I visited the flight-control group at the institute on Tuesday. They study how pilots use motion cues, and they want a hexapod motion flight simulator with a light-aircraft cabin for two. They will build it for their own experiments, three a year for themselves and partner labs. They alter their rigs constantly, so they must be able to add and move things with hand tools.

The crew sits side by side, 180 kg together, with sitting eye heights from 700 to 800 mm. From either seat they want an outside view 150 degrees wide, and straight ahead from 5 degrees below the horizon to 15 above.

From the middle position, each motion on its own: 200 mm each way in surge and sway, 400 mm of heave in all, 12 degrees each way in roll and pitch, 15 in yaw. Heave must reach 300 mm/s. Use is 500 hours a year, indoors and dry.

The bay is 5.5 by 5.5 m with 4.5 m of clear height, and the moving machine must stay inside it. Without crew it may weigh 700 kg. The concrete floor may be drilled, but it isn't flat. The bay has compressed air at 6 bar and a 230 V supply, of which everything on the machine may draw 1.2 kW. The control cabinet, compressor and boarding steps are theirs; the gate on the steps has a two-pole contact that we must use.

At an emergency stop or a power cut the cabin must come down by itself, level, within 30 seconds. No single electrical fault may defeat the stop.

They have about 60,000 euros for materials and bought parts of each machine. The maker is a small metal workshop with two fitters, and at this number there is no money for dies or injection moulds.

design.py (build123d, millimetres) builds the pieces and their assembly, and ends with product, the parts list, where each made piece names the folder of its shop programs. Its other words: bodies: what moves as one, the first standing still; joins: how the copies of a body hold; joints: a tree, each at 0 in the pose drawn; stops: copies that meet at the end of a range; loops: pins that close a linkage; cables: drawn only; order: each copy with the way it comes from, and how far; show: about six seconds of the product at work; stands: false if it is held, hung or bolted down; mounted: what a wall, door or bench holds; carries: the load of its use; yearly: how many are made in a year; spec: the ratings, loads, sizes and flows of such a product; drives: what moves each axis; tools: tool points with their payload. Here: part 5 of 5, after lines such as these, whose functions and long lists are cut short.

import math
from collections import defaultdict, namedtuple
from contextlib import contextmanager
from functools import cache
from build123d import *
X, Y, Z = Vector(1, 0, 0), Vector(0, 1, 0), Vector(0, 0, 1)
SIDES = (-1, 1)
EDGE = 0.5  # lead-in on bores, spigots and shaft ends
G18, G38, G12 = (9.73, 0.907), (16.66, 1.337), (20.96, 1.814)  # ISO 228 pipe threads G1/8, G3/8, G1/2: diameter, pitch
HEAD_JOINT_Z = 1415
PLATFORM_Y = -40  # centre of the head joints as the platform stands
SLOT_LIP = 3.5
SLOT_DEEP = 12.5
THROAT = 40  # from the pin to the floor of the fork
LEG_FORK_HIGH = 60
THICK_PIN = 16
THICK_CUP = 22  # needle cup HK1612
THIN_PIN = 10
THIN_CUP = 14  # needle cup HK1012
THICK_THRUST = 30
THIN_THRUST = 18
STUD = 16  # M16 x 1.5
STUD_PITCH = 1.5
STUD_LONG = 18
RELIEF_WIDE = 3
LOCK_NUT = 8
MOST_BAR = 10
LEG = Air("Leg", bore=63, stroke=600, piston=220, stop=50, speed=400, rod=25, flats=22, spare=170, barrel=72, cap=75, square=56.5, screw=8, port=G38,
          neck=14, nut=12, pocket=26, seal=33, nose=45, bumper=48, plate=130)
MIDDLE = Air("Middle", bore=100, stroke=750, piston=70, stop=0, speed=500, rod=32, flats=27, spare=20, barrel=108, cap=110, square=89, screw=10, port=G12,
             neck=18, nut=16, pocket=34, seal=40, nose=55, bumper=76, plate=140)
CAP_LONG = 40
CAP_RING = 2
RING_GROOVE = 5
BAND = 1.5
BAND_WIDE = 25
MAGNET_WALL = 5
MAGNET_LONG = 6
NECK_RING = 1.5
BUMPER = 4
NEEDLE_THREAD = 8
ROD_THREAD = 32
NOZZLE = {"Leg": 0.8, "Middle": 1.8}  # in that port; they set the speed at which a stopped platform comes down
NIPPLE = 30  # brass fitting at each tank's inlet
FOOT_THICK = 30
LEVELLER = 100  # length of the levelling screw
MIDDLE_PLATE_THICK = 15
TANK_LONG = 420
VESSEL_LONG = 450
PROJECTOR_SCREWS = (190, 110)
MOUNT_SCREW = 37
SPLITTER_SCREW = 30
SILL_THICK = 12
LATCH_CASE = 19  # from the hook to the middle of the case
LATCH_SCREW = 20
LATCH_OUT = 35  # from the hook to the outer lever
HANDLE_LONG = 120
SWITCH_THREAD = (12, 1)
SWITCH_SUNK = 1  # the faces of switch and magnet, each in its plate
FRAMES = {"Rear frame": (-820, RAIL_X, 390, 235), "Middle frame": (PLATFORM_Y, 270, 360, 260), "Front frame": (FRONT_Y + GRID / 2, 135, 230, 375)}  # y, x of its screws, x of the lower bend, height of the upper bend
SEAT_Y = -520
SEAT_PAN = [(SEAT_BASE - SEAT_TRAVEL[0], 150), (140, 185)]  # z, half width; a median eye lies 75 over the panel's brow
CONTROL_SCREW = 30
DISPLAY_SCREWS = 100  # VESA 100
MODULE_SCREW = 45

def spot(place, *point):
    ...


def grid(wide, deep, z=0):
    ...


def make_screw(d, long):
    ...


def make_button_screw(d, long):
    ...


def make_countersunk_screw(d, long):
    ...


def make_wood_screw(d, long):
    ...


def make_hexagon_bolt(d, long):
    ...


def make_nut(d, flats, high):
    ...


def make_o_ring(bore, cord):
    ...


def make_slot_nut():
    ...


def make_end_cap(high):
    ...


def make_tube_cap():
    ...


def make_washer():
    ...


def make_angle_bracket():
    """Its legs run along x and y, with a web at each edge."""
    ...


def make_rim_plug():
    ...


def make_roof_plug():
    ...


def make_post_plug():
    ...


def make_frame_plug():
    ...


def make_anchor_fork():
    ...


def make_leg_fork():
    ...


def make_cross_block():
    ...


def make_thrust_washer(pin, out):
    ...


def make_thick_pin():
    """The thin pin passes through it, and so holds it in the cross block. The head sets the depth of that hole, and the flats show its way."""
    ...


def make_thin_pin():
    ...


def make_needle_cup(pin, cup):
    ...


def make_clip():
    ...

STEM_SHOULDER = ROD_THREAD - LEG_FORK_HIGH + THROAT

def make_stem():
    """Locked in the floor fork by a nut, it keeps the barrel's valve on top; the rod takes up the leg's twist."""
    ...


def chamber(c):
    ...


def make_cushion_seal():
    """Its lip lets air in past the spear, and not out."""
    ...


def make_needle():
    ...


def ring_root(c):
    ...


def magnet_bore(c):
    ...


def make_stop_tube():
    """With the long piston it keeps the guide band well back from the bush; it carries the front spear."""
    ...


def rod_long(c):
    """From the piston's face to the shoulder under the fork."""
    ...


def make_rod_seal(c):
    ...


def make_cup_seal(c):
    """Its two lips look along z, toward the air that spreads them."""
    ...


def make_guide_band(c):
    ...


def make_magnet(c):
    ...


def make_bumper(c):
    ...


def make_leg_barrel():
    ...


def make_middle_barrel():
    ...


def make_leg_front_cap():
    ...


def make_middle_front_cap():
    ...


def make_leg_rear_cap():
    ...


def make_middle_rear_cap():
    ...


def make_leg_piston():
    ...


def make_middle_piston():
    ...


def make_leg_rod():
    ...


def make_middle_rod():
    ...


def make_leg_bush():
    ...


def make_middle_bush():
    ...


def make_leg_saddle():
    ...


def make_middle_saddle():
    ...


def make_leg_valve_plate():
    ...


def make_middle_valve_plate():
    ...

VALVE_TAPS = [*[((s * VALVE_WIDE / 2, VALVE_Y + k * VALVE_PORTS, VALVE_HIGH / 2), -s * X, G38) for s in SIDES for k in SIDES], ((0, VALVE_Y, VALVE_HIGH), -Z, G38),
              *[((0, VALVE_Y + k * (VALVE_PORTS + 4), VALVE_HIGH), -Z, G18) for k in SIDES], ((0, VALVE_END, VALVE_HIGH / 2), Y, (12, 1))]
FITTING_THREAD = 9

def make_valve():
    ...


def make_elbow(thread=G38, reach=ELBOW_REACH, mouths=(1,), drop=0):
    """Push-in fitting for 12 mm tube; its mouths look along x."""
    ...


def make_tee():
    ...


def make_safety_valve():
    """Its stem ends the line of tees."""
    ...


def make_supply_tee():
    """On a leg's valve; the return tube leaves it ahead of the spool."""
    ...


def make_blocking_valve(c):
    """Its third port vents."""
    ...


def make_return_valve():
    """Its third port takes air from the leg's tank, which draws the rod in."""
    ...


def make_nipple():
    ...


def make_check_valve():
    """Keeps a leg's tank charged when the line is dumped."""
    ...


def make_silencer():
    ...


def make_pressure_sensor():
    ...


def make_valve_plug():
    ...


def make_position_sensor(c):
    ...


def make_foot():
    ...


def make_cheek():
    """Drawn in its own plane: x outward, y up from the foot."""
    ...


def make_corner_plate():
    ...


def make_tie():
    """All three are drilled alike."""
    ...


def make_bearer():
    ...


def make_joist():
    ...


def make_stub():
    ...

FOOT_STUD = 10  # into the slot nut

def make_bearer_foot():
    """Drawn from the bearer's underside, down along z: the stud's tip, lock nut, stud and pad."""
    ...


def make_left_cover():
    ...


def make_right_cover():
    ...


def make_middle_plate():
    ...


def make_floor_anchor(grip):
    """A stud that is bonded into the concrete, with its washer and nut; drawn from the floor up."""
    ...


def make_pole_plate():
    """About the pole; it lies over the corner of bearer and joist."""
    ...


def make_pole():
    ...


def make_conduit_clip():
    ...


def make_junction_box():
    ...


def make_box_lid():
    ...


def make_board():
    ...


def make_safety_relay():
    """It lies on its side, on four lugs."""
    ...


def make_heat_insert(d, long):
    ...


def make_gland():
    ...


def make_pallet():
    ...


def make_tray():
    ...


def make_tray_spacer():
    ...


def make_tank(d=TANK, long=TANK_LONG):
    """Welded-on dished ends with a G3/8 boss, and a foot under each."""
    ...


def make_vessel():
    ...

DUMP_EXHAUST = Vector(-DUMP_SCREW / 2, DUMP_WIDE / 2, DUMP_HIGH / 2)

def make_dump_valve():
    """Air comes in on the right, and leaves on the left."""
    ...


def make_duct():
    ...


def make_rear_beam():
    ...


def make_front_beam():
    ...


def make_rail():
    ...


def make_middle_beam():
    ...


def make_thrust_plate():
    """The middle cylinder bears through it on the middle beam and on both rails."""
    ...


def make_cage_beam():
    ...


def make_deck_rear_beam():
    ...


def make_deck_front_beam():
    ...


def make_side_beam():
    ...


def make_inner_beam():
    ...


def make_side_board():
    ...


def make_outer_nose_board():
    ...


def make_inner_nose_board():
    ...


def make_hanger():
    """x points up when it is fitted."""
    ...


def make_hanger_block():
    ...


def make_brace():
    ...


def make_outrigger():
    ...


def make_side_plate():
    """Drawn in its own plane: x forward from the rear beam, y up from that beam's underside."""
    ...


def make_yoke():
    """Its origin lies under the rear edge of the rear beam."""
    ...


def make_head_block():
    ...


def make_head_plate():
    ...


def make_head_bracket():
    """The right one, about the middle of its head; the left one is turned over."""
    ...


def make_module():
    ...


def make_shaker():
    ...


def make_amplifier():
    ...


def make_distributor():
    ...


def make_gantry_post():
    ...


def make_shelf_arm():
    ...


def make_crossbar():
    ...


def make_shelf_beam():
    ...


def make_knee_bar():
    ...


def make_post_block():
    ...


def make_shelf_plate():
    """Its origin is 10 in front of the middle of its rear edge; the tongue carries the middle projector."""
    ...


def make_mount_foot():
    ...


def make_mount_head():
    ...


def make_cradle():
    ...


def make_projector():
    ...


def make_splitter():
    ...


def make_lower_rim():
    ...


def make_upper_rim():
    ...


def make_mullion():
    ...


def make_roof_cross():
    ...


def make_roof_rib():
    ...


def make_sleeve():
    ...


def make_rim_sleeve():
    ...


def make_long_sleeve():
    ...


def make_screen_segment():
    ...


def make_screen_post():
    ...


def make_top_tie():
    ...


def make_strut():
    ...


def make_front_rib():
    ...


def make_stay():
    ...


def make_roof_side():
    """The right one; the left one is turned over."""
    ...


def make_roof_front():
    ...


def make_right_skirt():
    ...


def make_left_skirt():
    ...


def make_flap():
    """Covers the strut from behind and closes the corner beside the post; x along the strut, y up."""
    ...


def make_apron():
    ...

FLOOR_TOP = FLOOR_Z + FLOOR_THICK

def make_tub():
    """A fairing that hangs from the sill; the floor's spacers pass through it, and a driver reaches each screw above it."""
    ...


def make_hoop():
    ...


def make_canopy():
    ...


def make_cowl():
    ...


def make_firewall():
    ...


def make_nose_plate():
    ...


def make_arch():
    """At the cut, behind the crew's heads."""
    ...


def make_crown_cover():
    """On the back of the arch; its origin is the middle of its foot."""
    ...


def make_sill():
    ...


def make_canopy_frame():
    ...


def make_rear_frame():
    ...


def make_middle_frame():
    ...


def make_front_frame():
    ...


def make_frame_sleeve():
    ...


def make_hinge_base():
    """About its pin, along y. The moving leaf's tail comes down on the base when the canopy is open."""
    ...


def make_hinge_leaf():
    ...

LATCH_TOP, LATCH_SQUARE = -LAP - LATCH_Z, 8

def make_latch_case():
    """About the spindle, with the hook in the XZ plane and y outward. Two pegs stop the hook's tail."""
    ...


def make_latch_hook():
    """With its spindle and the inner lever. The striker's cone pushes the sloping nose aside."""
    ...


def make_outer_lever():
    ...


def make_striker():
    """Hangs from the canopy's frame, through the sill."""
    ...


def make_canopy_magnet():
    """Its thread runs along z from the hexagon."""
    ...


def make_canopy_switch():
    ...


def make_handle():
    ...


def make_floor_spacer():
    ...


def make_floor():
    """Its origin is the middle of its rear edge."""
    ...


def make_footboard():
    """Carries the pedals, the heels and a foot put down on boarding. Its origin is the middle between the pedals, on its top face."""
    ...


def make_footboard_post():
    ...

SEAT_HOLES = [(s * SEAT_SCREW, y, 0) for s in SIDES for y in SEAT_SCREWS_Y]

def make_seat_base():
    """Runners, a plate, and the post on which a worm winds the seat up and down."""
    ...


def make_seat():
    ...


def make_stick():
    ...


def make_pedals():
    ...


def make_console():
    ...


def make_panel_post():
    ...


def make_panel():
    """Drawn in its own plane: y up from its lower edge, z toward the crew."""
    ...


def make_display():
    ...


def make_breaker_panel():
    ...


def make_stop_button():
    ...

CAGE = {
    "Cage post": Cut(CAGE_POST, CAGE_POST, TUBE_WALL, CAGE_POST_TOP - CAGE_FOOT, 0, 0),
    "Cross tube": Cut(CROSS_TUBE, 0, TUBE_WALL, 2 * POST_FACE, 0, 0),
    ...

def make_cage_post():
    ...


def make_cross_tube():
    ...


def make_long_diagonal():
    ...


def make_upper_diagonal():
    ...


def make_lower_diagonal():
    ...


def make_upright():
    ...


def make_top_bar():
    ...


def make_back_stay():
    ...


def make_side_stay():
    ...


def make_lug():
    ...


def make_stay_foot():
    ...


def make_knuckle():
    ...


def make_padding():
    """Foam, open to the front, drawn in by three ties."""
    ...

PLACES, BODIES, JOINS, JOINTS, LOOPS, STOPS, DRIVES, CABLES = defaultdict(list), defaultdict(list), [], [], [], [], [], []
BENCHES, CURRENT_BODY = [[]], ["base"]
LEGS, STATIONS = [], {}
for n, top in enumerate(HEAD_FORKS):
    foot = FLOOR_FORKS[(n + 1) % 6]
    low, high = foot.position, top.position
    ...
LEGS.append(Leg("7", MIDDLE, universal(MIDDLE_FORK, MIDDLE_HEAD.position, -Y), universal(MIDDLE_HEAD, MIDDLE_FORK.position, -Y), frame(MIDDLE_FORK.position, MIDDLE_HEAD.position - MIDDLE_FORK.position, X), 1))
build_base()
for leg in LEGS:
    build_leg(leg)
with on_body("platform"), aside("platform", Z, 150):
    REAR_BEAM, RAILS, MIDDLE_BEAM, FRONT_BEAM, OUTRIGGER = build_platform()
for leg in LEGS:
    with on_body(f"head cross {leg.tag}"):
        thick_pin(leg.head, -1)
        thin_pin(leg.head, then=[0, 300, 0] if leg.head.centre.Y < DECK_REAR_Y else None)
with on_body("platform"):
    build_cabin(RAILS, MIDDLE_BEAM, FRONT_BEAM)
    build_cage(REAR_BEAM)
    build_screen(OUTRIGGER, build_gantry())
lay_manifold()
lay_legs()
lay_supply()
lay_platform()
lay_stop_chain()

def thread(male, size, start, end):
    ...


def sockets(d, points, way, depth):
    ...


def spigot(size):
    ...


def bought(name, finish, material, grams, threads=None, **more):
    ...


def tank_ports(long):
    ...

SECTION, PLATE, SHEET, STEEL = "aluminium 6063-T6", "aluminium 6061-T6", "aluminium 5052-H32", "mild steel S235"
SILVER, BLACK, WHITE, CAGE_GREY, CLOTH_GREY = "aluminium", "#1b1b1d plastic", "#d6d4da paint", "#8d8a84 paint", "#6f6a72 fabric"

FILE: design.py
MADE = {
    (SECTION, SILVER): ["Tie", "Bearer", "Joist", "Stub", "Rear beam", "Front beam", "Rail", "Middle beam", "Cage beam", "Deck rear beam", "Deck front beam", "Side beam", "Inner beam", "Side board", "Outer nose board",
                        "Inner nose board", "Hanger", "Hanger block", "Brace", "Outrigger", "Gantry post", "Shelf arm", "Crossbar", "Shelf beam", "Screen post", "Top tie", "Panel post", "Leg barrel", "Middle barrel",
                        "Roof cross", "Roof rib", "Stay", "Front rib", "Strut", "Sleeve", "Long sleeve", "Tray spacer", "Floor spacer"],
    (SECTION, "#55565c paint"): ["Lower rim", "Upper rim", "Mullion", "Rim sleeve"],
    (PLATE, "#55565c paint"): ["Rim plug"],
    (PLATE, WHITE): ["Sill", "Canopy frame"],
    (PLATE, "#2a2826 paint"): ["Floor", "Footboard"],
    (PLATE, SILVER): ["Foot", "Cheek", "Corner plate", "Middle plate", "Pole", "Pole plate", "Tray", "Side plate", "Head block", "Head plate", "Head bracket", "Knee bar", "Shelf plate", "Thrust plate", "Roof plug", "Stop tube",
                      "Footboard post", "Post block",
                      *[f"{c.name} {part}" for c in (LEG, MIDDLE) for part in ("front cap", "rear cap", "piston", "saddle", "valve plate")]],
    ("aluminium 7075-T6", SILVER): ["Anchor fork", "Leg fork", "Stem"],
    (SHEET, SILVER): ["Left cover", "Right cover", "Yoke"],
    (SHEET, WHITE): ["Cradle"],
    (SHEET, "#e6e9ee paint"): ["Screen segment"],
    (SHEET, "black paint"): ["Panel", "Crown cover"],
    ("alloy steel 42CrMo4", "blackened steel"): ["Cross block"],
    ("bearing steel 100Cr6", "steel"): ["Thick pin", "Thin pin"],
    ("steel C45", "chrome"): ["Leg rod", "Middle rod"],
    ("phosphor bronze", "bronze"): ["Leg bush", "Middle bush"],
    (STEEL, CAGE_GREY): [*CAGE, "Lug", "Stay foot", "Knuckle", "Post plug"],
    (STEEL, "#2a2826 paint"): [*FRAMES, "Frame sleeve", "Frame plug"],
    ("ABS", WHITE): ["Tub", "Hoop", "Cowl", "Firewall", "Nose plate"],
    ("PC", "clear"): ["Canopy"],
    ("plywood", "#2a2826 paint"): ["Arch"],
    ("fabric", CLOTH_GREY): ["Left skirt", "Right skirt", "Apron", "Flap", "Roof side", "Roof front"],
    ("PA12", "#9a9a98 plastic"): ["Junction box"],
    ("ABS", "#9a9a98 plastic"): ["Box lid"],
    ("FR4", "green"): ["Board"],
}
PIECES = {name: {"folder": name.lower().replace(" ", "_"), "material": material, "finish": finish} for (material, finish), names in MADE.items() for name in names}
for name in ("Tub", "Hoop", "Cowl"):
    PIECES[name]["inside"] = "#232222 paint"
FINE = (STUD, STUD_PITCH)
PIECES["Leg fork"]["threads"] = [thread(False, FINE, -LEG_FORK_HIGH * Z, -THROAT * Z)]
PIECES["Stem"]["threads"] = [thread(True, FINE, (STEM_SHOULDER - RELIEF_WIDE) * Z, (STEM_SHOULDER - ROD_THREAD) * Z)]
PIECES["Middle rear cap"]["threads"] = [thread(True, FINE, (CAP_LONG + RELIEF_WIDE) * Z, (CAP_LONG + STUD_LONG) * Z)]

for name in PLACES:
    kind, _, size = name.rpartition(" ")
    if standard := {"Screw": "ISO4762", "Button screw": "ISO7380", "Countersunk screw": "ISO10642", "Wood screw": "WOOD"}.get(kind):
        PIECES[name] = {"bought": f"{standard} {size}", "finish": "zinc steel"}
for c in (LEG, MIDDLE):
    PIECES[f"{c.name} rod"]["threads"] = [thread(True, FINE, (rod_long(c) + RELIEF_WIDE) * Z, (rod_long(c) + ROD_THREAD) * Z)]
    PIECES |= {
        f"{c.name} cap ring": {"bought": f"ORING {c.bore - 1.5 * CAP_RING:g}x{CAP_RING}"},
        f"{c.name} cup seal": bought(f"piston cup seal {c.bore} x {ring_root(c):g} x {RING_GROOVE - 0.5}", "black rubber", "rubber NBR", round(c.bore / 20)),
        f"{c.name} neck ring": {"bought": f"ORING {c.neck}x{NECK_RING}"},
        f"{c.name} piston nut": {"bought": f"ISO4032 M{c.nut}"},
        f"{c.name} rod seal": bought(f"rod seal with wiper {c.rod} x {c.seal} x 11", "#2f7d4f plastic", "TPU", 4),
        f"{c.name} bumper": bought(f"slotted end bumper {c.bumper} x {chamber(c) + 2} x {BUMPER}", "#c9b26a plastic", "TPU", round(c.bumper**2 / 500)),
        f"{c.name} guide band": bought(f"split guide band {c.bore} x {BAND_WIDE} x {BAND}", "#7a5c3a plastic", "PTFE", round(c.bore / 4), flexible=True),
        f"{c.name} magnet": bought(f"bonded ferrite ring magnet {magnet_bore(c) + 2 * MAGNET_WALL} x {magnet_bore(c)} x {MAGNET_LONG}", "dark grey plastic", "ferrite", round(c.bore / 3)),
        f"{c.name} blocking valve": bought(f"solenoid valve 3/2 {'G3/8' if c is LEG else 'G1/2'} 24 V 3 W with push-in elbow 12; without current it vents the cylinder through a {NOZZLE[c.name]} nozzle and silencer",
                                           BLACK, "PBT-GF30", 110, spigot(c.port)),
        f"{c.name} position sensor": bought(f"magnetostrictive position sensor {c.stroke} mm 24 V 2 W", SILVER, "aluminium", round(0.7 * c.stroke)),
    }
PIECES |= {
    "Slot nut": bought("slot nut 8 M8", "zinc steel", "steel", 20, sockets(8, [-SLOT_LIP * Z], -Z, SLOT_DEEP - EDGE - SLOT_LIP)),
    "End cap 40x40": bought("profile end cap 40 x 40", BLACK, "PA6-GF30", 6),
    "End cap 40x80": bought("profile end cap 40 x 80", BLACK, "PA6-GF30", 12),
    "Tube cap": bought("ribbed end cap for tube 25 x 25 x 1.5", BLACK, "LDPE", 5),
    "Washer": bought("heavy washer DIN 6340, 8.4 x 23 x 4", "zinc steel", "steel", 11),
    "Angle bracket": bought("profile angle bracket 40 x 40", "dark grey paint", "zinc", 60),
    "Black angle bracket": bought("profile angle bracket 40 x 40, black", "black paint", "zinc", 60),
    "Nut M8": {"bought": "ISO4032 M8"},
    "Lock nut": {"bought": "ISO4035 M16x1.5"},
    "Gland nut": {"bought": "ISO4035 M12x1.5"},
    "Gland": {"bought": "GLAND M12"},
    "Insert M3": {"bought": "INSERT M3x5"},
    "Insert M4": {"bought": "INSERT M4x8"},
    "Clip": {"bought": "DIN6799 8"},
    "Levelling screw": {"bought": "ISO4017 M16x100"},
    "Bearer foot": bought("levelling foot 40, M8 x 80, with flanged lock nut", "zinc steel", "steel", 75, [thread(True, (8, 1.25), (0, 0, 0), -FOOT_STUD * Z)]),
    "Foot anchor": bought("bonded floor stud 16 with washer and nut, for 30 mm", "zinc steel", "steel", 165),
    "Plate anchor": bought("bonded floor stud 16 with washer and nut, for 15 mm", "zinc steel", "steel", 140),
    "Thick needle cup": bought("needle roller bearing HK1612, 16 x 22 x 12", "steel", "steel", 12),
    "Thin needle cup": bought("needle roller bearing HK1012, 10 x 14 x 12", "steel", "steel", 5),
    "Thick thrust washer": bought("PTFE-lined thrust washer 16 x 30 x 1.5", "bronze", "bronze", 6),
    "Thin thrust washer": bought("PTFE-lined thrust washer 10 x 18 x 1.5", "bronze", "bronze", 2),
    "Cushion seal": bought("cushioning seal 32 x 42 x 5", "#2f7d4f plastic", "TPU", 3),
    "Cushion needle": bought("cushion needle M6 with sealing coat", "brass", "brass", 3, [thread(True, (6, 1), (0, 0, 0), (2 - NEEDLE_THREAD) * Z)]),
    "Valve": bought("proportional 5/3 valve G3/8, closed centre, CAN bus, 24 V 12 W", SILVER, "aluminium", 740, [thread(False, size, at, Vector(at) + (FITTING_THREAD + 2) * way) for at, way, size in VALVE_TAPS]),
    "Valve plug": bought("keyed M12 plug, 5 pins", BLACK, "PA6", 25, spigot((12, 1))),
    "Pressure sensor": bought("pressure sensor G1/8, 0 to 10 bar, 24 V", "steel", "stainless steel", 45, spigot(G18)),
    "Silencer": bought("silencer G3/8", "#5b5b5e plastic", "HDPE", 12, spigot(G38)),
    "Elbow": bought("push-in elbow G3/8 for tube 12", BLACK, "PBT-GF30", 45, spigot(G38)),
    "Tee": bought("push-in branch tee G3/8 for tube 12", BLACK, "PBT-GF30", 55, spigot(G38)),
    "Supply tee": bought("push-in tee G3/8 for tubes 12 and 6", BLACK, "PBT-GF30", 50, spigot(G38)),
    "Leg return valve": bought(f"solenoid valve 3/2 G3/8 24 V 3 W with push-in elbow 12; without current it feeds the cylinder from a push-in port 6 through a {NOZZLE['Leg']} nozzle",
                               BLACK, "PBT-GF30", 110, spigot(G38)),
    **{piece: bought(name, "brass", "brass", grams, [*spigot(G38), thread(False, G38, NIPPLE * Z, (NIPPLE - FITTING_THREAD - 2) * Z)])
       for piece, name, grams in (("Non-return valve", "non-return valve G3/8, 16 bar, with vent screw", 75), ("Nipple", "extension nipple G3/8 x 30", 60))},
    "Safety valve": bought("safety relief valve 10 bar, with stem 12", "brass", "brass", 70),
    "Dump valve": bought("soft-start and dump valve 3/2, 24 V 3 W, vents without current, push-in ports 12", "#c9cbcd paint", "aluminium", 1100,
                         [thread(False, G38, DUMP_EXHAUST, DUMP_EXHAUST - (FITTING_THREAD + 2) * Y)]),
    "Tank": bought("air reservoir 5 l, 16 bar, stainless, with feet", "polished stainless steel", "stainless steel 304", 3600, tank_ports(TANK_LONG)),
    "Blue vessel": bought("air receiver 7 l, 11 bar, with feet", "#1f62a0 paint", "steel", 4500, tank_ports(VESSEL_LONG)),
    "Pallet": bought("wooden pallet 1200 x 600", "#8c8178 paint", "pine", 11000),
    "Floor duct": bought("floor cable duct 100 x 45", SILVER, "aluminium", 1300),
    "Conduit clip": bought("conduit clip 34 with M8 stud", BLACK, "PA6", 20, spigot((8, 1.25))),
    "Shaker": bought("vibration transducer 100 W, 4 ohm", "black paint", "steel", 4500),
    "Amplifier": bought("transducer amplifier 230 V 100 W, 65 W into 4 ohm", "black paint", "aluminium", 1100),
    "Distribution unit": bought("mains and video distribution unit 230 V 10 A with breaker and 24 V supply", "black paint", "steel", 2200),
    "Avionics module": bought("cockpit interface module 24 V 15 W", "black paint", "aluminium", 1200, sockets(8, [s * MODULE_SCREW * X for s in SIDES], Z, 16)),
    "Video splitter": bought("three-way video splitter 230 V 10 W", "#303238 paint", "steel", 450, sockets(6, [s * SPLITTER_SCREW * X for s in SIDES], Z, 13)),
    "Mount foot": bought("projector tilt mount", "#232326 paint", "aluminium", 500, sockets(6, [s * MOUNT_SCREW * Y for s in SIDES], Z, 13)),
    "Mount head": bought("projector tilt mount", "#a5a0a2 paint", "aluminium", 900),
    "Projector": bought("short-throw projector 230 V 250 W", "#e4dfe2 plastic", "ABS", 2900, sockets(4, grid(*PROJECTOR_SCREWS), Z, 10)),
    "Seat base": bought("light-aircraft seat with harness and self-locking worm height adjuster", "black paint", "steel", 3500, sockets(8, SEAT_HOLES, Z, 20)),
    "Seat": bought("light-aircraft seat with harness and self-locking worm height adjuster", "#3b3633 fabric", "steel", 11500),
    **{piece: bought(name, finish, "aluminium", grams, sockets(8, [s * CONTROL_SCREW * Y for s in SIDES], Z, 20))
       for piece, name, finish, grams in (("Stick", "simulator control stick, USB", BLACK, 4500), ("Pedals", "simulator rudder pedals, USB", "black paint", 5000), ("Console", "throttle pedestal, USB", "#6b6764 paint", 5500))},
    "Display": bought("cockpit display 10 inch, 24 V 25 W, VESA 100", BLACK, "ABS", 1900, sockets(4, grid(DISPLAY_SCREWS, DISPLAY_SCREWS), Z, 10)),
    "Breaker panel": bought("simulator panel of 35 circuit-breaker knobs, USB, VESA 100", "black paint", "aluminium", 550, sockets(4, grid(DISPLAY_SCREWS, DISPLAY_SCREWS), Z, 10)),
    "Stop button": bought("latching emergency stop button M22, two normally closed contacts, with clamp nut", "#c0281e plastic", "PA6", 60),
    "Safety relay": bought("safety relay 24 V 2 W, category 4: two channels with cross-fault and discrepancy lock-out, monitored reset, feedback loop, two outputs", "#e3c229 plastic", "PA6", 200),
    "Canopy switch": bought("coded magnetic safety switch M12 x 1, 24 V, two contacts, closed while its magnet is near, with lock nut", "#c0281e plastic", "PBT-GF30", 30,
                            [thread(True, SWITCH_THREAD, (0, 0, 0), (0, 0, SILL_THICK - SWITCH_SUNK))]),
    "Canopy magnet": bought("coded magnet M12 x 1 for the safety switch", "#c0281e plastic", "PBT-GF30", 10, [thread(True, SWITCH_THREAD, (0, 0, 0), (0, 0, SILL_THICK - SWITCH_SUNK))]),
    "Hinge base": bought("counterbalanced torque hinge 70 N m", "zinc steel", "steel", 900),
    "Hinge leaf": bought("counterbalanced torque hinge 70 N m", "zinc steel", "steel", 800),
    "Latch case": bought("sprung slam latch with inner lever", "zinc steel", "zinc", 350, sockets(6, [(s * LATCH_SCREW, -LATCH_CASE, LATCH_TOP) for s in SIDES], -Z, 12)),
    "Latch hook": bought("sprung slam latch with inner lever", "zinc steel", "steel", 300, sockets(4, [(0, LATCH_OUT + LATCH_SQUARE, 0)], -Y, 12)),
    "Outer lever": bought("latch lever for an 8 square", "#5a3038 paint", "aluminium", 70),
    "Striker": bought("striker bolt M8", "zinc steel", "steel", 30, [thread(True, (8, 1.25), (0, 0, 0), (0, 0, SILL_THICK - 1))]),
    "Handle": bought("bow handle 120, M6", "black paint", "aluminium", 55, sockets(6, [s * HANDLE_LONG / 2 * X for s in SIDES], Z, 12)),
    "Padding": bought("roll-bar padding 48", "#2c5470 plastic", "foam", 80),
}


def leg_travels(shift, turn):
    """How far each leg runs out for a shift of the platform and a turn about its middle."""
    pose = Pos(shift) * Pos(0, PLATFORM_Y, HEAD_JOINT_Z) * Rot(*turn) * Pos(0, -PLATFORM_Y, -HEAD_JOINT_Z)
    return {f"leg {leg.tag}.slide": round((spot(pose, leg.head.centre) - leg.floor.centre).length - (leg.head.centre - leg.floor.centre).length, 1) for leg in LEGS[:6]}


FLIGHT = [  # (sway, surge and heave; pitch, roll and yaw), seconds; no leg passes its rated speed
    (((0, 0, -150), (0, 0, 0)), 0.5),  # on the runway
    (((0, 120, 40), (5, 0, 0)), 1.0),  # take-off run
    (((0, 0, 240), (12, 0, 0)), 1.1),  # climb
    (((-60, 0, 220), (3, -10, 6)), 1.1),  # left turn
    (((60, 0, 200), (0, 10, -6)), 1.8),  # right turn
    (((0, -60, 130), (-7, 0, 0)), 1.4),  # descent
    (((0, 0, 0), (0, 0, 0)), 0.9),
]


def copies(piece, shape):
    return [place * shape for place in PLACES[piece]]


if __name__ == "__main__":
    assembly = Compound(children=[
        *copies("Foot", make_foot()),  # Foot
        *copies("Cheek", make_cheek()),  # Cheek
        *copies("Countersunk screw M8x45", make_countersunk_screw(8, 45)),  # Countersunk screw M8x45
        *copies("Corner plate", make_corner_plate()),  # Corner plate
        *copies("Screw M8x35", make_screw(8, 35)),  # Screw M8x35
        *copies("Levelling screw", make_hexagon_bolt(16, LEVELLER)),  # Levelling screw
        *copies("Foot anchor", make_floor_anchor(FOOT_THICK)),  # Foot anchor
        *copies("Tie", make_tie()),  # Tie
        *copies("Washer", make_washer()),  # Washer
        *copies("Angle bracket", make_angle_bracket()),  # Angle bracket
        *copies("Screw M8x100", make_screw(8, 100)),  # Screw M8x100
        *copies("Anchor fork", make_anchor_fork()),  # Anchor fork
        *copies("Thick needle cup", make_needle_cup(THICK_PIN, THICK_CUP)),  # Thick needle cup
        *copies("Screw M8x25", make_screw(8, 25)),  # Screw M8x25
        *copies("Middle plate", make_middle_plate()),  # Middle plate
        *copies("Plate anchor", make_floor_anchor(MIDDLE_PLATE_THICK)),  # Plate anchor
        *copies("Screw M8x20", make_screw(8, 20)),  # Screw M8x20
        *copies("Bearer", make_bearer()),  # Bearer
        *copies("Joist", make_joist()),  # Joist
        *copies("Bearer foot", make_bearer_foot()),  # Bearer foot
        *copies("Stub", make_stub()),  # Stub
        *copies("Left cover", make_left_cover()),  # Left cover
        *copies("Right cover", make_right_cover()),  # Right cover
        *copies("Pole plate", make_pole_plate()),  # Pole plate
        *copies("Countersunk screw M10x35", make_countersunk_screw(10, 35)),  # Countersunk screw M10x35
        *copies("Pole", make_pole()),  # Pole
        *copies("Conduit clip", make_conduit_clip()),  # Conduit clip
        *copies("Junction box", make_junction_box()),  # Junction box
        *copies("Insert M4", make_heat_insert(4, 8)),  # Insert M4
        *copies("Insert M3", make_heat_insert(3, 5)),  # Insert M3
        *copies("Board", make_board()),  # Board
        *copies("Safety relay", make_safety_relay()),  # Safety relay
        *copies("Screw M3x6", make_screw(3, 6)),  # Screw M3x6
        *copies("Gland", make_gland()),  # Gland
        *copies("Gland nut", make_nut(12, 18, 6)),  # Gland nut
        *copies("Box lid", make_box_lid()),  # Box lid
        *copies("Screw M4x12", make_screw(4, 12)),  # Screw M4x12
        *copies("Screw M4x10", make_screw(4, 10)),  # Screw M4x10
        *copies("Slot nut", make_slot_nut()),  # Slot nut
        *copies("Button screw M8x14", make_button_screw(8, 14)),  # Button screw M8x14
        *copies("Pallet", make_pallet()),  # Pallet
        *copies("Tray spacer", make_tray_spacer()),  # Tray spacer
        *copies("Tray", make_tray()),  # Tray
        *copies("Wood screw 5x25", make_wood_screw(5, 25)),  # Wood screw 5x25
        *copies("Screw M8x50", make_screw(8, 50)),  # Screw M8x50
        *copies("Tank", make_tank()),  # Tank
        *copies("Screw M6x8", make_screw(6, 8)),  # Screw M6x8
        *copies("Non-return valve", make_check_valve()),  # Non-return valve
        *copies("Nipple", make_nipple()),  # Nipple
        *copies("Tee", make_tee()),  # Tee
        *copies("Elbow", make_elbow()),  # Elbow
        *copies("Blue vessel", make_vessel()),  # Blue vessel
        *copies("Safety valve", make_safety_valve()),  # Safety valve
        *copies("Dump valve", make_dump_valve()),  # Dump valve
        *copies("Floor duct", make_duct()),  # Floor duct
        *copies("Cross block", make_cross_block()),  # Cross block
        *copies("Thick thrust washer", make_thrust_washer(THICK_PIN, THICK_THRUST)),  # Thick thrust washer
        *copies("Thin thrust washer", make_thrust_washer(THIN_PIN, THIN_THRUST)),  # Thin thrust washer
        *copies("Thick pin", make_thick_pin()),  # Thick pin
        *copies("Leg barrel", make_leg_barrel()),  # Leg barrel
        *copies("Leg rod", make_leg_rod()),  # Leg rod
        *copies("Stop tube", make_stop_tube()),  # Stop tube
        *copies("Leg neck ring", make_o_ring(LEG.neck, NECK_RING)),  # Leg neck ring
        *copies("Leg piston", make_leg_piston()),  # Leg piston
        *copies("Leg piston nut", make_nut(LEG.nut, 18, 10.8)),  # Leg piston nut
        *copies("Leg magnet", make_magnet(LEG)),  # Leg magnet
        *copies("Leg cup seal", make_cup_seal(LEG)),  # Leg cup seal
        *copies("Leg guide band", make_guide_band(LEG)),  # Leg guide band
        *copies("Leg front cap", make_leg_front_cap()),  # Leg front cap
        *copies("Leg cap ring", make_o_ring(LEG.bore - 1.5 * CAP_RING, CAP_RING)),  # Leg cap ring
        *copies("Leg bush", make_leg_bush()),  # Leg bush
        *copies("Leg rod seal", make_rod_seal(LEG)),  # Leg rod seal
        *copies("Cushion seal", make_cushion_seal()),  # Cushion seal

        *copies("Cushion needle", make_needle()),  # Cushion needle
        *copies("Leg bumper", make_bumper(LEG)),  # Leg bumper
        *copies("Leg rear cap", make_leg_rear_cap()),  # Leg rear cap
        *copies("Screw M8x60", make_screw(8, 60)),  # Screw M8x60
        *copies("Stem", make_stem()),  # Stem
        *copies("Lock nut", make_nut(STUD, 24, LOCK_NUT)),  # Lock nut
        *copies("Screw M8x70", make_screw(8, 70)),  # Screw M8x70
        *copies("Leg fork", make_leg_fork()),  # Leg fork
        *copies("Thin needle cup", make_needle_cup(THIN_PIN, THIN_CUP)),  # Thin needle cup
        *copies("Leg position sensor", make_position_sensor(LEG)),  # Leg position sensor
        *copies("Leg saddle", make_leg_saddle()),  # Leg saddle
        *copies("Leg valve plate", make_leg_valve_plate()),  # Leg valve plate
        *copies("Screw M6x20", make_screw(6, 20)),  # Screw M6x20
        *copies("Valve", make_valve()),  # Valve
        *copies("Screw M4x60", make_screw(4, 60)),  # Screw M4x60
        *copies("Silencer", make_silencer()),  # Silencer
        *copies("Pressure sensor", make_pressure_sensor()),  # Pressure sensor
        *copies("Valve plug", make_valve_plug()),  # Valve plug
        *copies("Supply tee", make_supply_tee()),  # Supply tee
        *copies("Leg blocking valve", make_blocking_valve(LEG)),  # Leg blocking valve
        *copies("Leg return valve", make_return_valve()),  # Leg return valve
        *copies("Thin pin", make_thin_pin()),  # Thin pin
        *copies("Clip", make_clip()),  # Clip
        *copies("Middle barrel", make_middle_barrel()),  # Middle barrel
        *copies("Middle rod", make_middle_rod()),  # Middle rod
        *copies("Middle neck ring", make_o_ring(MIDDLE.neck, NECK_RING)),  # Middle neck ring
        *copies("Middle piston", make_middle_piston()),  # Middle piston
        *copies("Middle piston nut", make_nut(MIDDLE.nut, 24, 14.8)),  # Middle piston nut
        *copies("Middle magnet", make_magnet(MIDDLE)),  # Middle magnet
        *copies("Middle cup seal", make_cup_seal(MIDDLE)),  # Middle cup seal
        *copies("Middle guide band", make_guide_band(MIDDLE)),  # Middle guide band
        *copies("Middle front cap", make_middle_front_cap()),  # Middle front cap
        *copies("Middle cap ring", make_o_ring(MIDDLE.bore - 1.5 * CAP_RING, CAP_RING)),  # Middle cap ring
        *copies("Middle bush", make_middle_bush()),  # Middle bush
        *copies("Middle rod seal", make_rod_seal(MIDDLE)),  # Middle rod seal
        *copies("Middle bumper", make_bumper(MIDDLE)),  # Middle bumper
        *copies("Middle rear cap", make_middle_rear_cap()),  # Middle rear cap
        *copies("Screw M10x60", make_screw(10, 60)),  # Screw M10x60
        *copies("Middle position sensor", make_position_sensor(MIDDLE)),  # Middle position sensor
        *copies("Middle saddle", make_middle_saddle()),  # Middle saddle
        *copies("Middle valve plate", make_middle_valve_plate()),  # Middle valve plate
        *copies("Middle blocking valve", make_blocking_valve(MIDDLE)),  # Middle blocking valve
        *copies("Deck rear beam", make_deck_rear_beam()),  # Deck rear beam
        *copies("Side beam", make_side_beam()),  # Side beam
        *copies("Inner beam", make_inner_beam()),  # Inner beam
        *copies("Deck front beam", make_deck_front_beam()),  # Deck front beam
        *copies("Outer nose board", make_outer_nose_board()),  # Outer nose board
        *copies("Button screw M8x55", make_button_screw(8, 55)),  # Button screw M8x55
        *copies("Inner nose board", make_inner_nose_board()),  # Inner nose board
        *copies("Hanger", make_hanger()),  # Hanger
        *copies("Side board", make_side_board()),  # Side board
        *copies("Yoke", make_yoke()),  # Yoke
        *copies("Button screw M8x65", make_button_screw(8, 65)),  # Button screw M8x65
        *copies("Outrigger", make_outrigger()),  # Outrigger
        *copies("Screw M8x95", make_screw(8, 95)),  # Screw M8x95
        *copies("End cap 40x80", make_end_cap(2)),  # End cap 40x80
        *copies("Amplifier", make_amplifier()),  # Amplifier
        *copies("Shaker", make_shaker()),  # Shaker
        *copies("Button screw M8x16", make_button_screw(8, 16)),  # Button screw M8x16
        *copies("Distribution unit", make_distributor()),  # Distribution unit
        *copies("Rear beam", make_rear_beam()),  # Rear beam
        *copies("Rail", make_rail()),  # Rail
        *copies("Front beam", make_front_beam()),  # Front beam
        *copies("Middle beam", make_middle_beam()),  # Middle beam
        *copies("Cage beam", make_cage_beam()),  # Cage beam
        *copies("Thrust plate", make_thrust_plate()),  # Thrust plate
        *copies("Avionics module", make_module()),  # Avionics module
        *copies("Head block", make_head_block()),  # Head block
        *copies("Head plate", make_head_plate()),  # Head plate
        *copies("Button screw M6x16", make_button_screw(6, 16)),  # Button screw M6x16
        *copies("Screw M8x140", make_screw(8, 140)),  # Screw M8x140
        *copies("Hanger block", make_hanger_block()),  # Hanger block
        *copies("Head bracket", make_head_bracket()),  # Head bracket
        *copies("Side plate", make_side_plate()),  # Side plate
        *copies("Button screw M8x30", make_button_screw(8, 30)),  # Button screw M8x30
        *copies("Button screw M8x20", make_button_screw(8, 20)),  # Button screw M8x20
        *copies("Brace", make_brace()),  # Brace
        *copies("Floor spacer", make_floor_spacer()),  # Floor spacer
        *copies("Tub", make_tub()),  # Tub
        *copies("Firewall", make_firewall()),  # Firewall
        *copies("Sill", make_sill()),  # Sill
        *copies("Floor", make_floor()),  # Floor
        *copies("Footboard", make_footboard()),  # Footboard
        *copies("Footboard post", make_footboard_post()),  # Footboard post
        *copies("Panel post", make_panel_post()),  # Panel post
        *copies("Panel", make_panel()),  # Panel
        *copies("Display", make_display()),  # Display
        *copies("Breaker panel", make_breaker_panel()),  # Breaker panel
        *copies("Stop button", make_stop_button()),  # Stop button
        *copies("Rear frame", make_rear_frame()),  # Rear frame
        *copies("Middle frame", make_middle_frame()),  # Middle frame
        *copies("Front frame", make_front_frame()),  # Front frame
        *copies("Frame sleeve", make_frame_sleeve()),  # Frame sleeve
        *copies("Frame plug", make_frame_plug()),  # Frame plug
        *copies("Stick", make_stick()),  # Stick
        *copies("Pedals", make_pedals()),  # Pedals
        *copies("Console", make_console()),  # Console
        *copies("Seat base", make_seat_base()),  # Seat base
        *copies("Seat", make_seat()),  # Seat
        *copies("Countersunk screw M8x25", make_countersunk_screw(8, 25)),  # Countersunk screw M8x25
        *copies("Canopy switch", make_canopy_switch()),  # Canopy switch
        *copies("Latch case", make_latch_case()),  # Latch case
        *copies("Latch hook", make_latch_hook()),  # Latch hook
        *copies("Outer lever", make_outer_lever()),  # Outer lever
        *copies("Countersunk screw M6x20", make_countersunk_screw(6, 20)),  # Countersunk screw M6x20
        *copies("Hoop", make_hoop()),  # Hoop
        *copies("Arch", make_arch()),  # Arch
        *copies("Crown cover", make_crown_cover()),  # Crown cover
        *copies("Wood screw 4x16", make_wood_screw(4, 16)),  # Wood screw 4x16
        *copies("Canopy frame", make_canopy_frame()),  # Canopy frame
        *copies("Handle", make_handle()),  # Handle
        *copies("Striker", make_striker()),  # Striker
        *copies("Canopy magnet", make_canopy_magnet()),  # Canopy magnet
        *copies("Canopy", make_canopy()),  # Canopy
        *copies("Cowl", make_cowl()),  # Cowl
        *copies("Nose plate", make_nose_plate()),  # Nose plate
        *copies("Hinge base", make_hinge_base()),  # Hinge base
        *copies("Hinge leaf", make_hinge_leaf()),  # Hinge leaf
        *copies("Cage post", make_cage_post()),  # Cage post
        *copies("Cross tube", make_cross_tube()),  # Cross tube
        *copies("Long diagonal", make_long_diagonal()),  # Long diagonal
        *copies("Upper diagonal", make_upper_diagonal()),  # Upper diagonal
        *copies("Lower diagonal", make_lower_diagonal()),  # Lower diagonal
        *copies("Upright", make_upright()),  # Upright
        *copies("Top bar", make_top_bar()),  # Top bar
        *copies("Lug", make_lug()),  # Lug
        *copies("Side stay", make_side_stay()),  # Side stay
        *copies("Knuckle", make_knuckle()),  # Knuckle
        *copies("Stay foot", make_stay_foot()),  # Stay foot
        *copies("Back stay", make_back_stay()),  # Back stay
        *copies("Post plug", make_post_plug()),  # Post plug
        *copies("Tube cap", make_tube_cap()),  # Tube cap
        *copies("Padding", make_padding()),  # Padding
        *copies("Screw M8x150", make_screw(8, 150)),  # Screw M8x150
        *copies("Crossbar", make_crossbar()),  # Crossbar
        *copies("Shelf arm", make_shelf_arm()),  # Shelf arm
        *copies("Gantry post", make_gantry_post()),  # Gantry post
        *copies("End cap 40x40", make_end_cap(1)),  # End cap 40x40
        *copies("Knee bar", make_knee_bar()),  # Knee bar
        *copies("Post block", make_post_block()),  # Post block
        *copies("Shelf beam", make_shelf_beam()),  # Shelf beam
        *copies("Shelf plate", make_shelf_plate()),  # Shelf plate
        *copies("Video splitter", make_splitter()),  # Video splitter
        *copies("Mount foot", make_mount_foot()),  # Mount foot
        *copies("Mount head", make_mount_head()),  # Mount head
        *copies("Cradle", make_cradle()),  # Cradle
        *copies("Projector", make_projector()),  # Projector
        *copies("Screw M6x16", make_screw(6, 16)),  # Screw M6x16
        *copies("Strut", make_strut()),  # Strut
        *copies("Sleeve", make_sleeve()),  # Sleeve
        *copies("Screw M8x40", make_screw(8, 40)),  # Screw M8x40
        *copies("Front rib", make_front_rib()),  # Front rib
        *copies("Screw M8x45", make_screw(8, 45)),  # Screw M8x45
        *copies("Lower rim", make_lower_rim()),  # Lower rim
        *copies("Rim sleeve", make_rim_sleeve()),  # Rim sleeve
        *copies("Mullion", make_mullion()),  # Mullion
        *copies("Upper rim", make_upper_rim()),  # Upper rim
        *copies("Rim plug", make_rim_plug()),  # Rim plug
        *copies("Screen post", make_screen_post()),  # Screen post
        *copies("Screen segment", make_screen_segment()),  # Screen segment
        *copies("Nut M8", make_nut(8, 13, 6.8)),  # Nut M8
        *copies("Roof front", make_roof_front()),  # Roof front
        *copies("Roof side", make_roof_side()),  # Roof side
        *copies("Roof cross", make_roof_cross()),  # Roof cross
        *copies("Roof plug", make_roof_plug()),  # Roof plug
        *copies("Roof rib", make_roof_rib()),  # Roof rib
        *copies("Long sleeve", make_long_sleeve()),  # Long sleeve
        *copies("Top tie", make_top_tie()),  # Top tie
        *copies("Screw M8x80", make_screw(8, 80)),  # Screw M8x80
        *copies("Stay", make_stay()),  # Stay
        *copies("Black angle bracket", make_angle_bracket()),  # Black angle bracket
        *copies("Left skirt", make_left_skirt()),  # Left skirt
        *copies("Apron", make_apron()),  # Apron
        *copies("Flap", make_flap()),  # Flap
        *copies("Right skirt", make_right_skirt()),  # Right skirt
    ])

product = {
    "name": "Pneumatic hexapod flight simulator",
    "yearly": 3,
    "pieces": PIECES,
    "bodies": dict(BODIES),
    "joins": JOINS,
    "joints": JOINTS,
    "loops": LOOPS,
    "stops": STOPS,
    "drives": DRIVES,
    "tools": [{"on": "Floor-1", "at": [0, SEAT_Y + 120, FLOOR_TOP + SEAT_PAN[1][0] + 250], "payload_kg": 180}],
    "carries": [{"on": ["Seat-1", "Seat-2"], "newtons": 1800}],
    # Air, 6 bar (10 at most, by the safety valve), from the compressor: floor duct, dump valve, manifold, a non-return valve and a tank for each leg and the blue vessel for the
    #     middle cylinder, proportional valve, the 3/2 valve in each port, both ends of the barrel. A 6 mm tube takes each leg's tank air past the spool to its return valve.
    # 24 V, 10 A, from the cabinet: floor duct, board (7.5 A fuse, two force-guided relays K1 and K2 in series, a 2 A fuse for each branch), one bus cable (24 V, 0 V, CAN) for
    #     each cylinder, 0.9 A each, and one to the dump valve. The valve's own driver reads the position sensor and both pressure sensors, and feeds both 3/2 valves.
    # Stop circuit, 24 V, 0.5 A, two channels, hard-wired: safety relay (ten cores to J13), J12, the four-core stop cable, both cockpit buttons, the canopy's switch, and then J2,
    #     the operator's button and the gate of the boarding steps. The safety relay feeds the coils of K1 and K2. It starts only when the cabinet's reset button is pressed and
    #     let go, only if both channels had opened, and only if the break contacts of K1 and K2 show that both had dropped.
    # At a stop, or without power, K1 and K2 cut the bus cables and the dump valve vents the line and the blue vessel. The 3/2 valves drop: each leg's lower end and both ends of
    #     the middle cylinder vent through nozzles, and each leg's tank, kept charged by its non-return valve, feeds the rod side. That draws every leg in with about 1130 N,
    #     against an estimated 1070 N at most from the platform, so it should come down level onto the legs' stops in about 20 seconds. That is too little in hand, and a burst
    #     tank line can leave it tilted: before anyone rides, each leg needs a separate reserve of return air, which the model doesn't have yet.
    # 230 V, 10 A, with earth, video and data, from the cabinet: black conduit, distribution unit, then a cable to each projector, to the splitter (and one for its video)
    #     and to the amplifier, which takes its signal from the left interface module and drives the transducer.
    # 24 V, 5 A, from the distribution unit: the three interface modules, and from the middle one both displays, sticks, pedals and the throttle pedestal; the breaker panel
    #     hangs on the right display's USB port.
    "cables": CABLES,
    "order": BENCHES[0],
    "show": [{"move": leg_travels(*pose), "seconds": seconds} for pose, seconds in FLIGHT],
    "stands": False,  # anchored to the floor
    "mounted": ["Floor duct-1", *[f"{piece}-{k + 1}" for piece in ("Foot", "Foot anchor", "Middle plate", "Plate anchor") for k in range(len(PLACES[piece]))]],
    "spec": {
        "grams": 560000,
        "size": [3530, 3260, 3220],
        "volts": 230,
        "watts": 1200,
        "loads": [{"in": f"{c.name} barrel-1", "bar": MOST_BAR} for c in (LEG, MIDDLE)],
    },
}
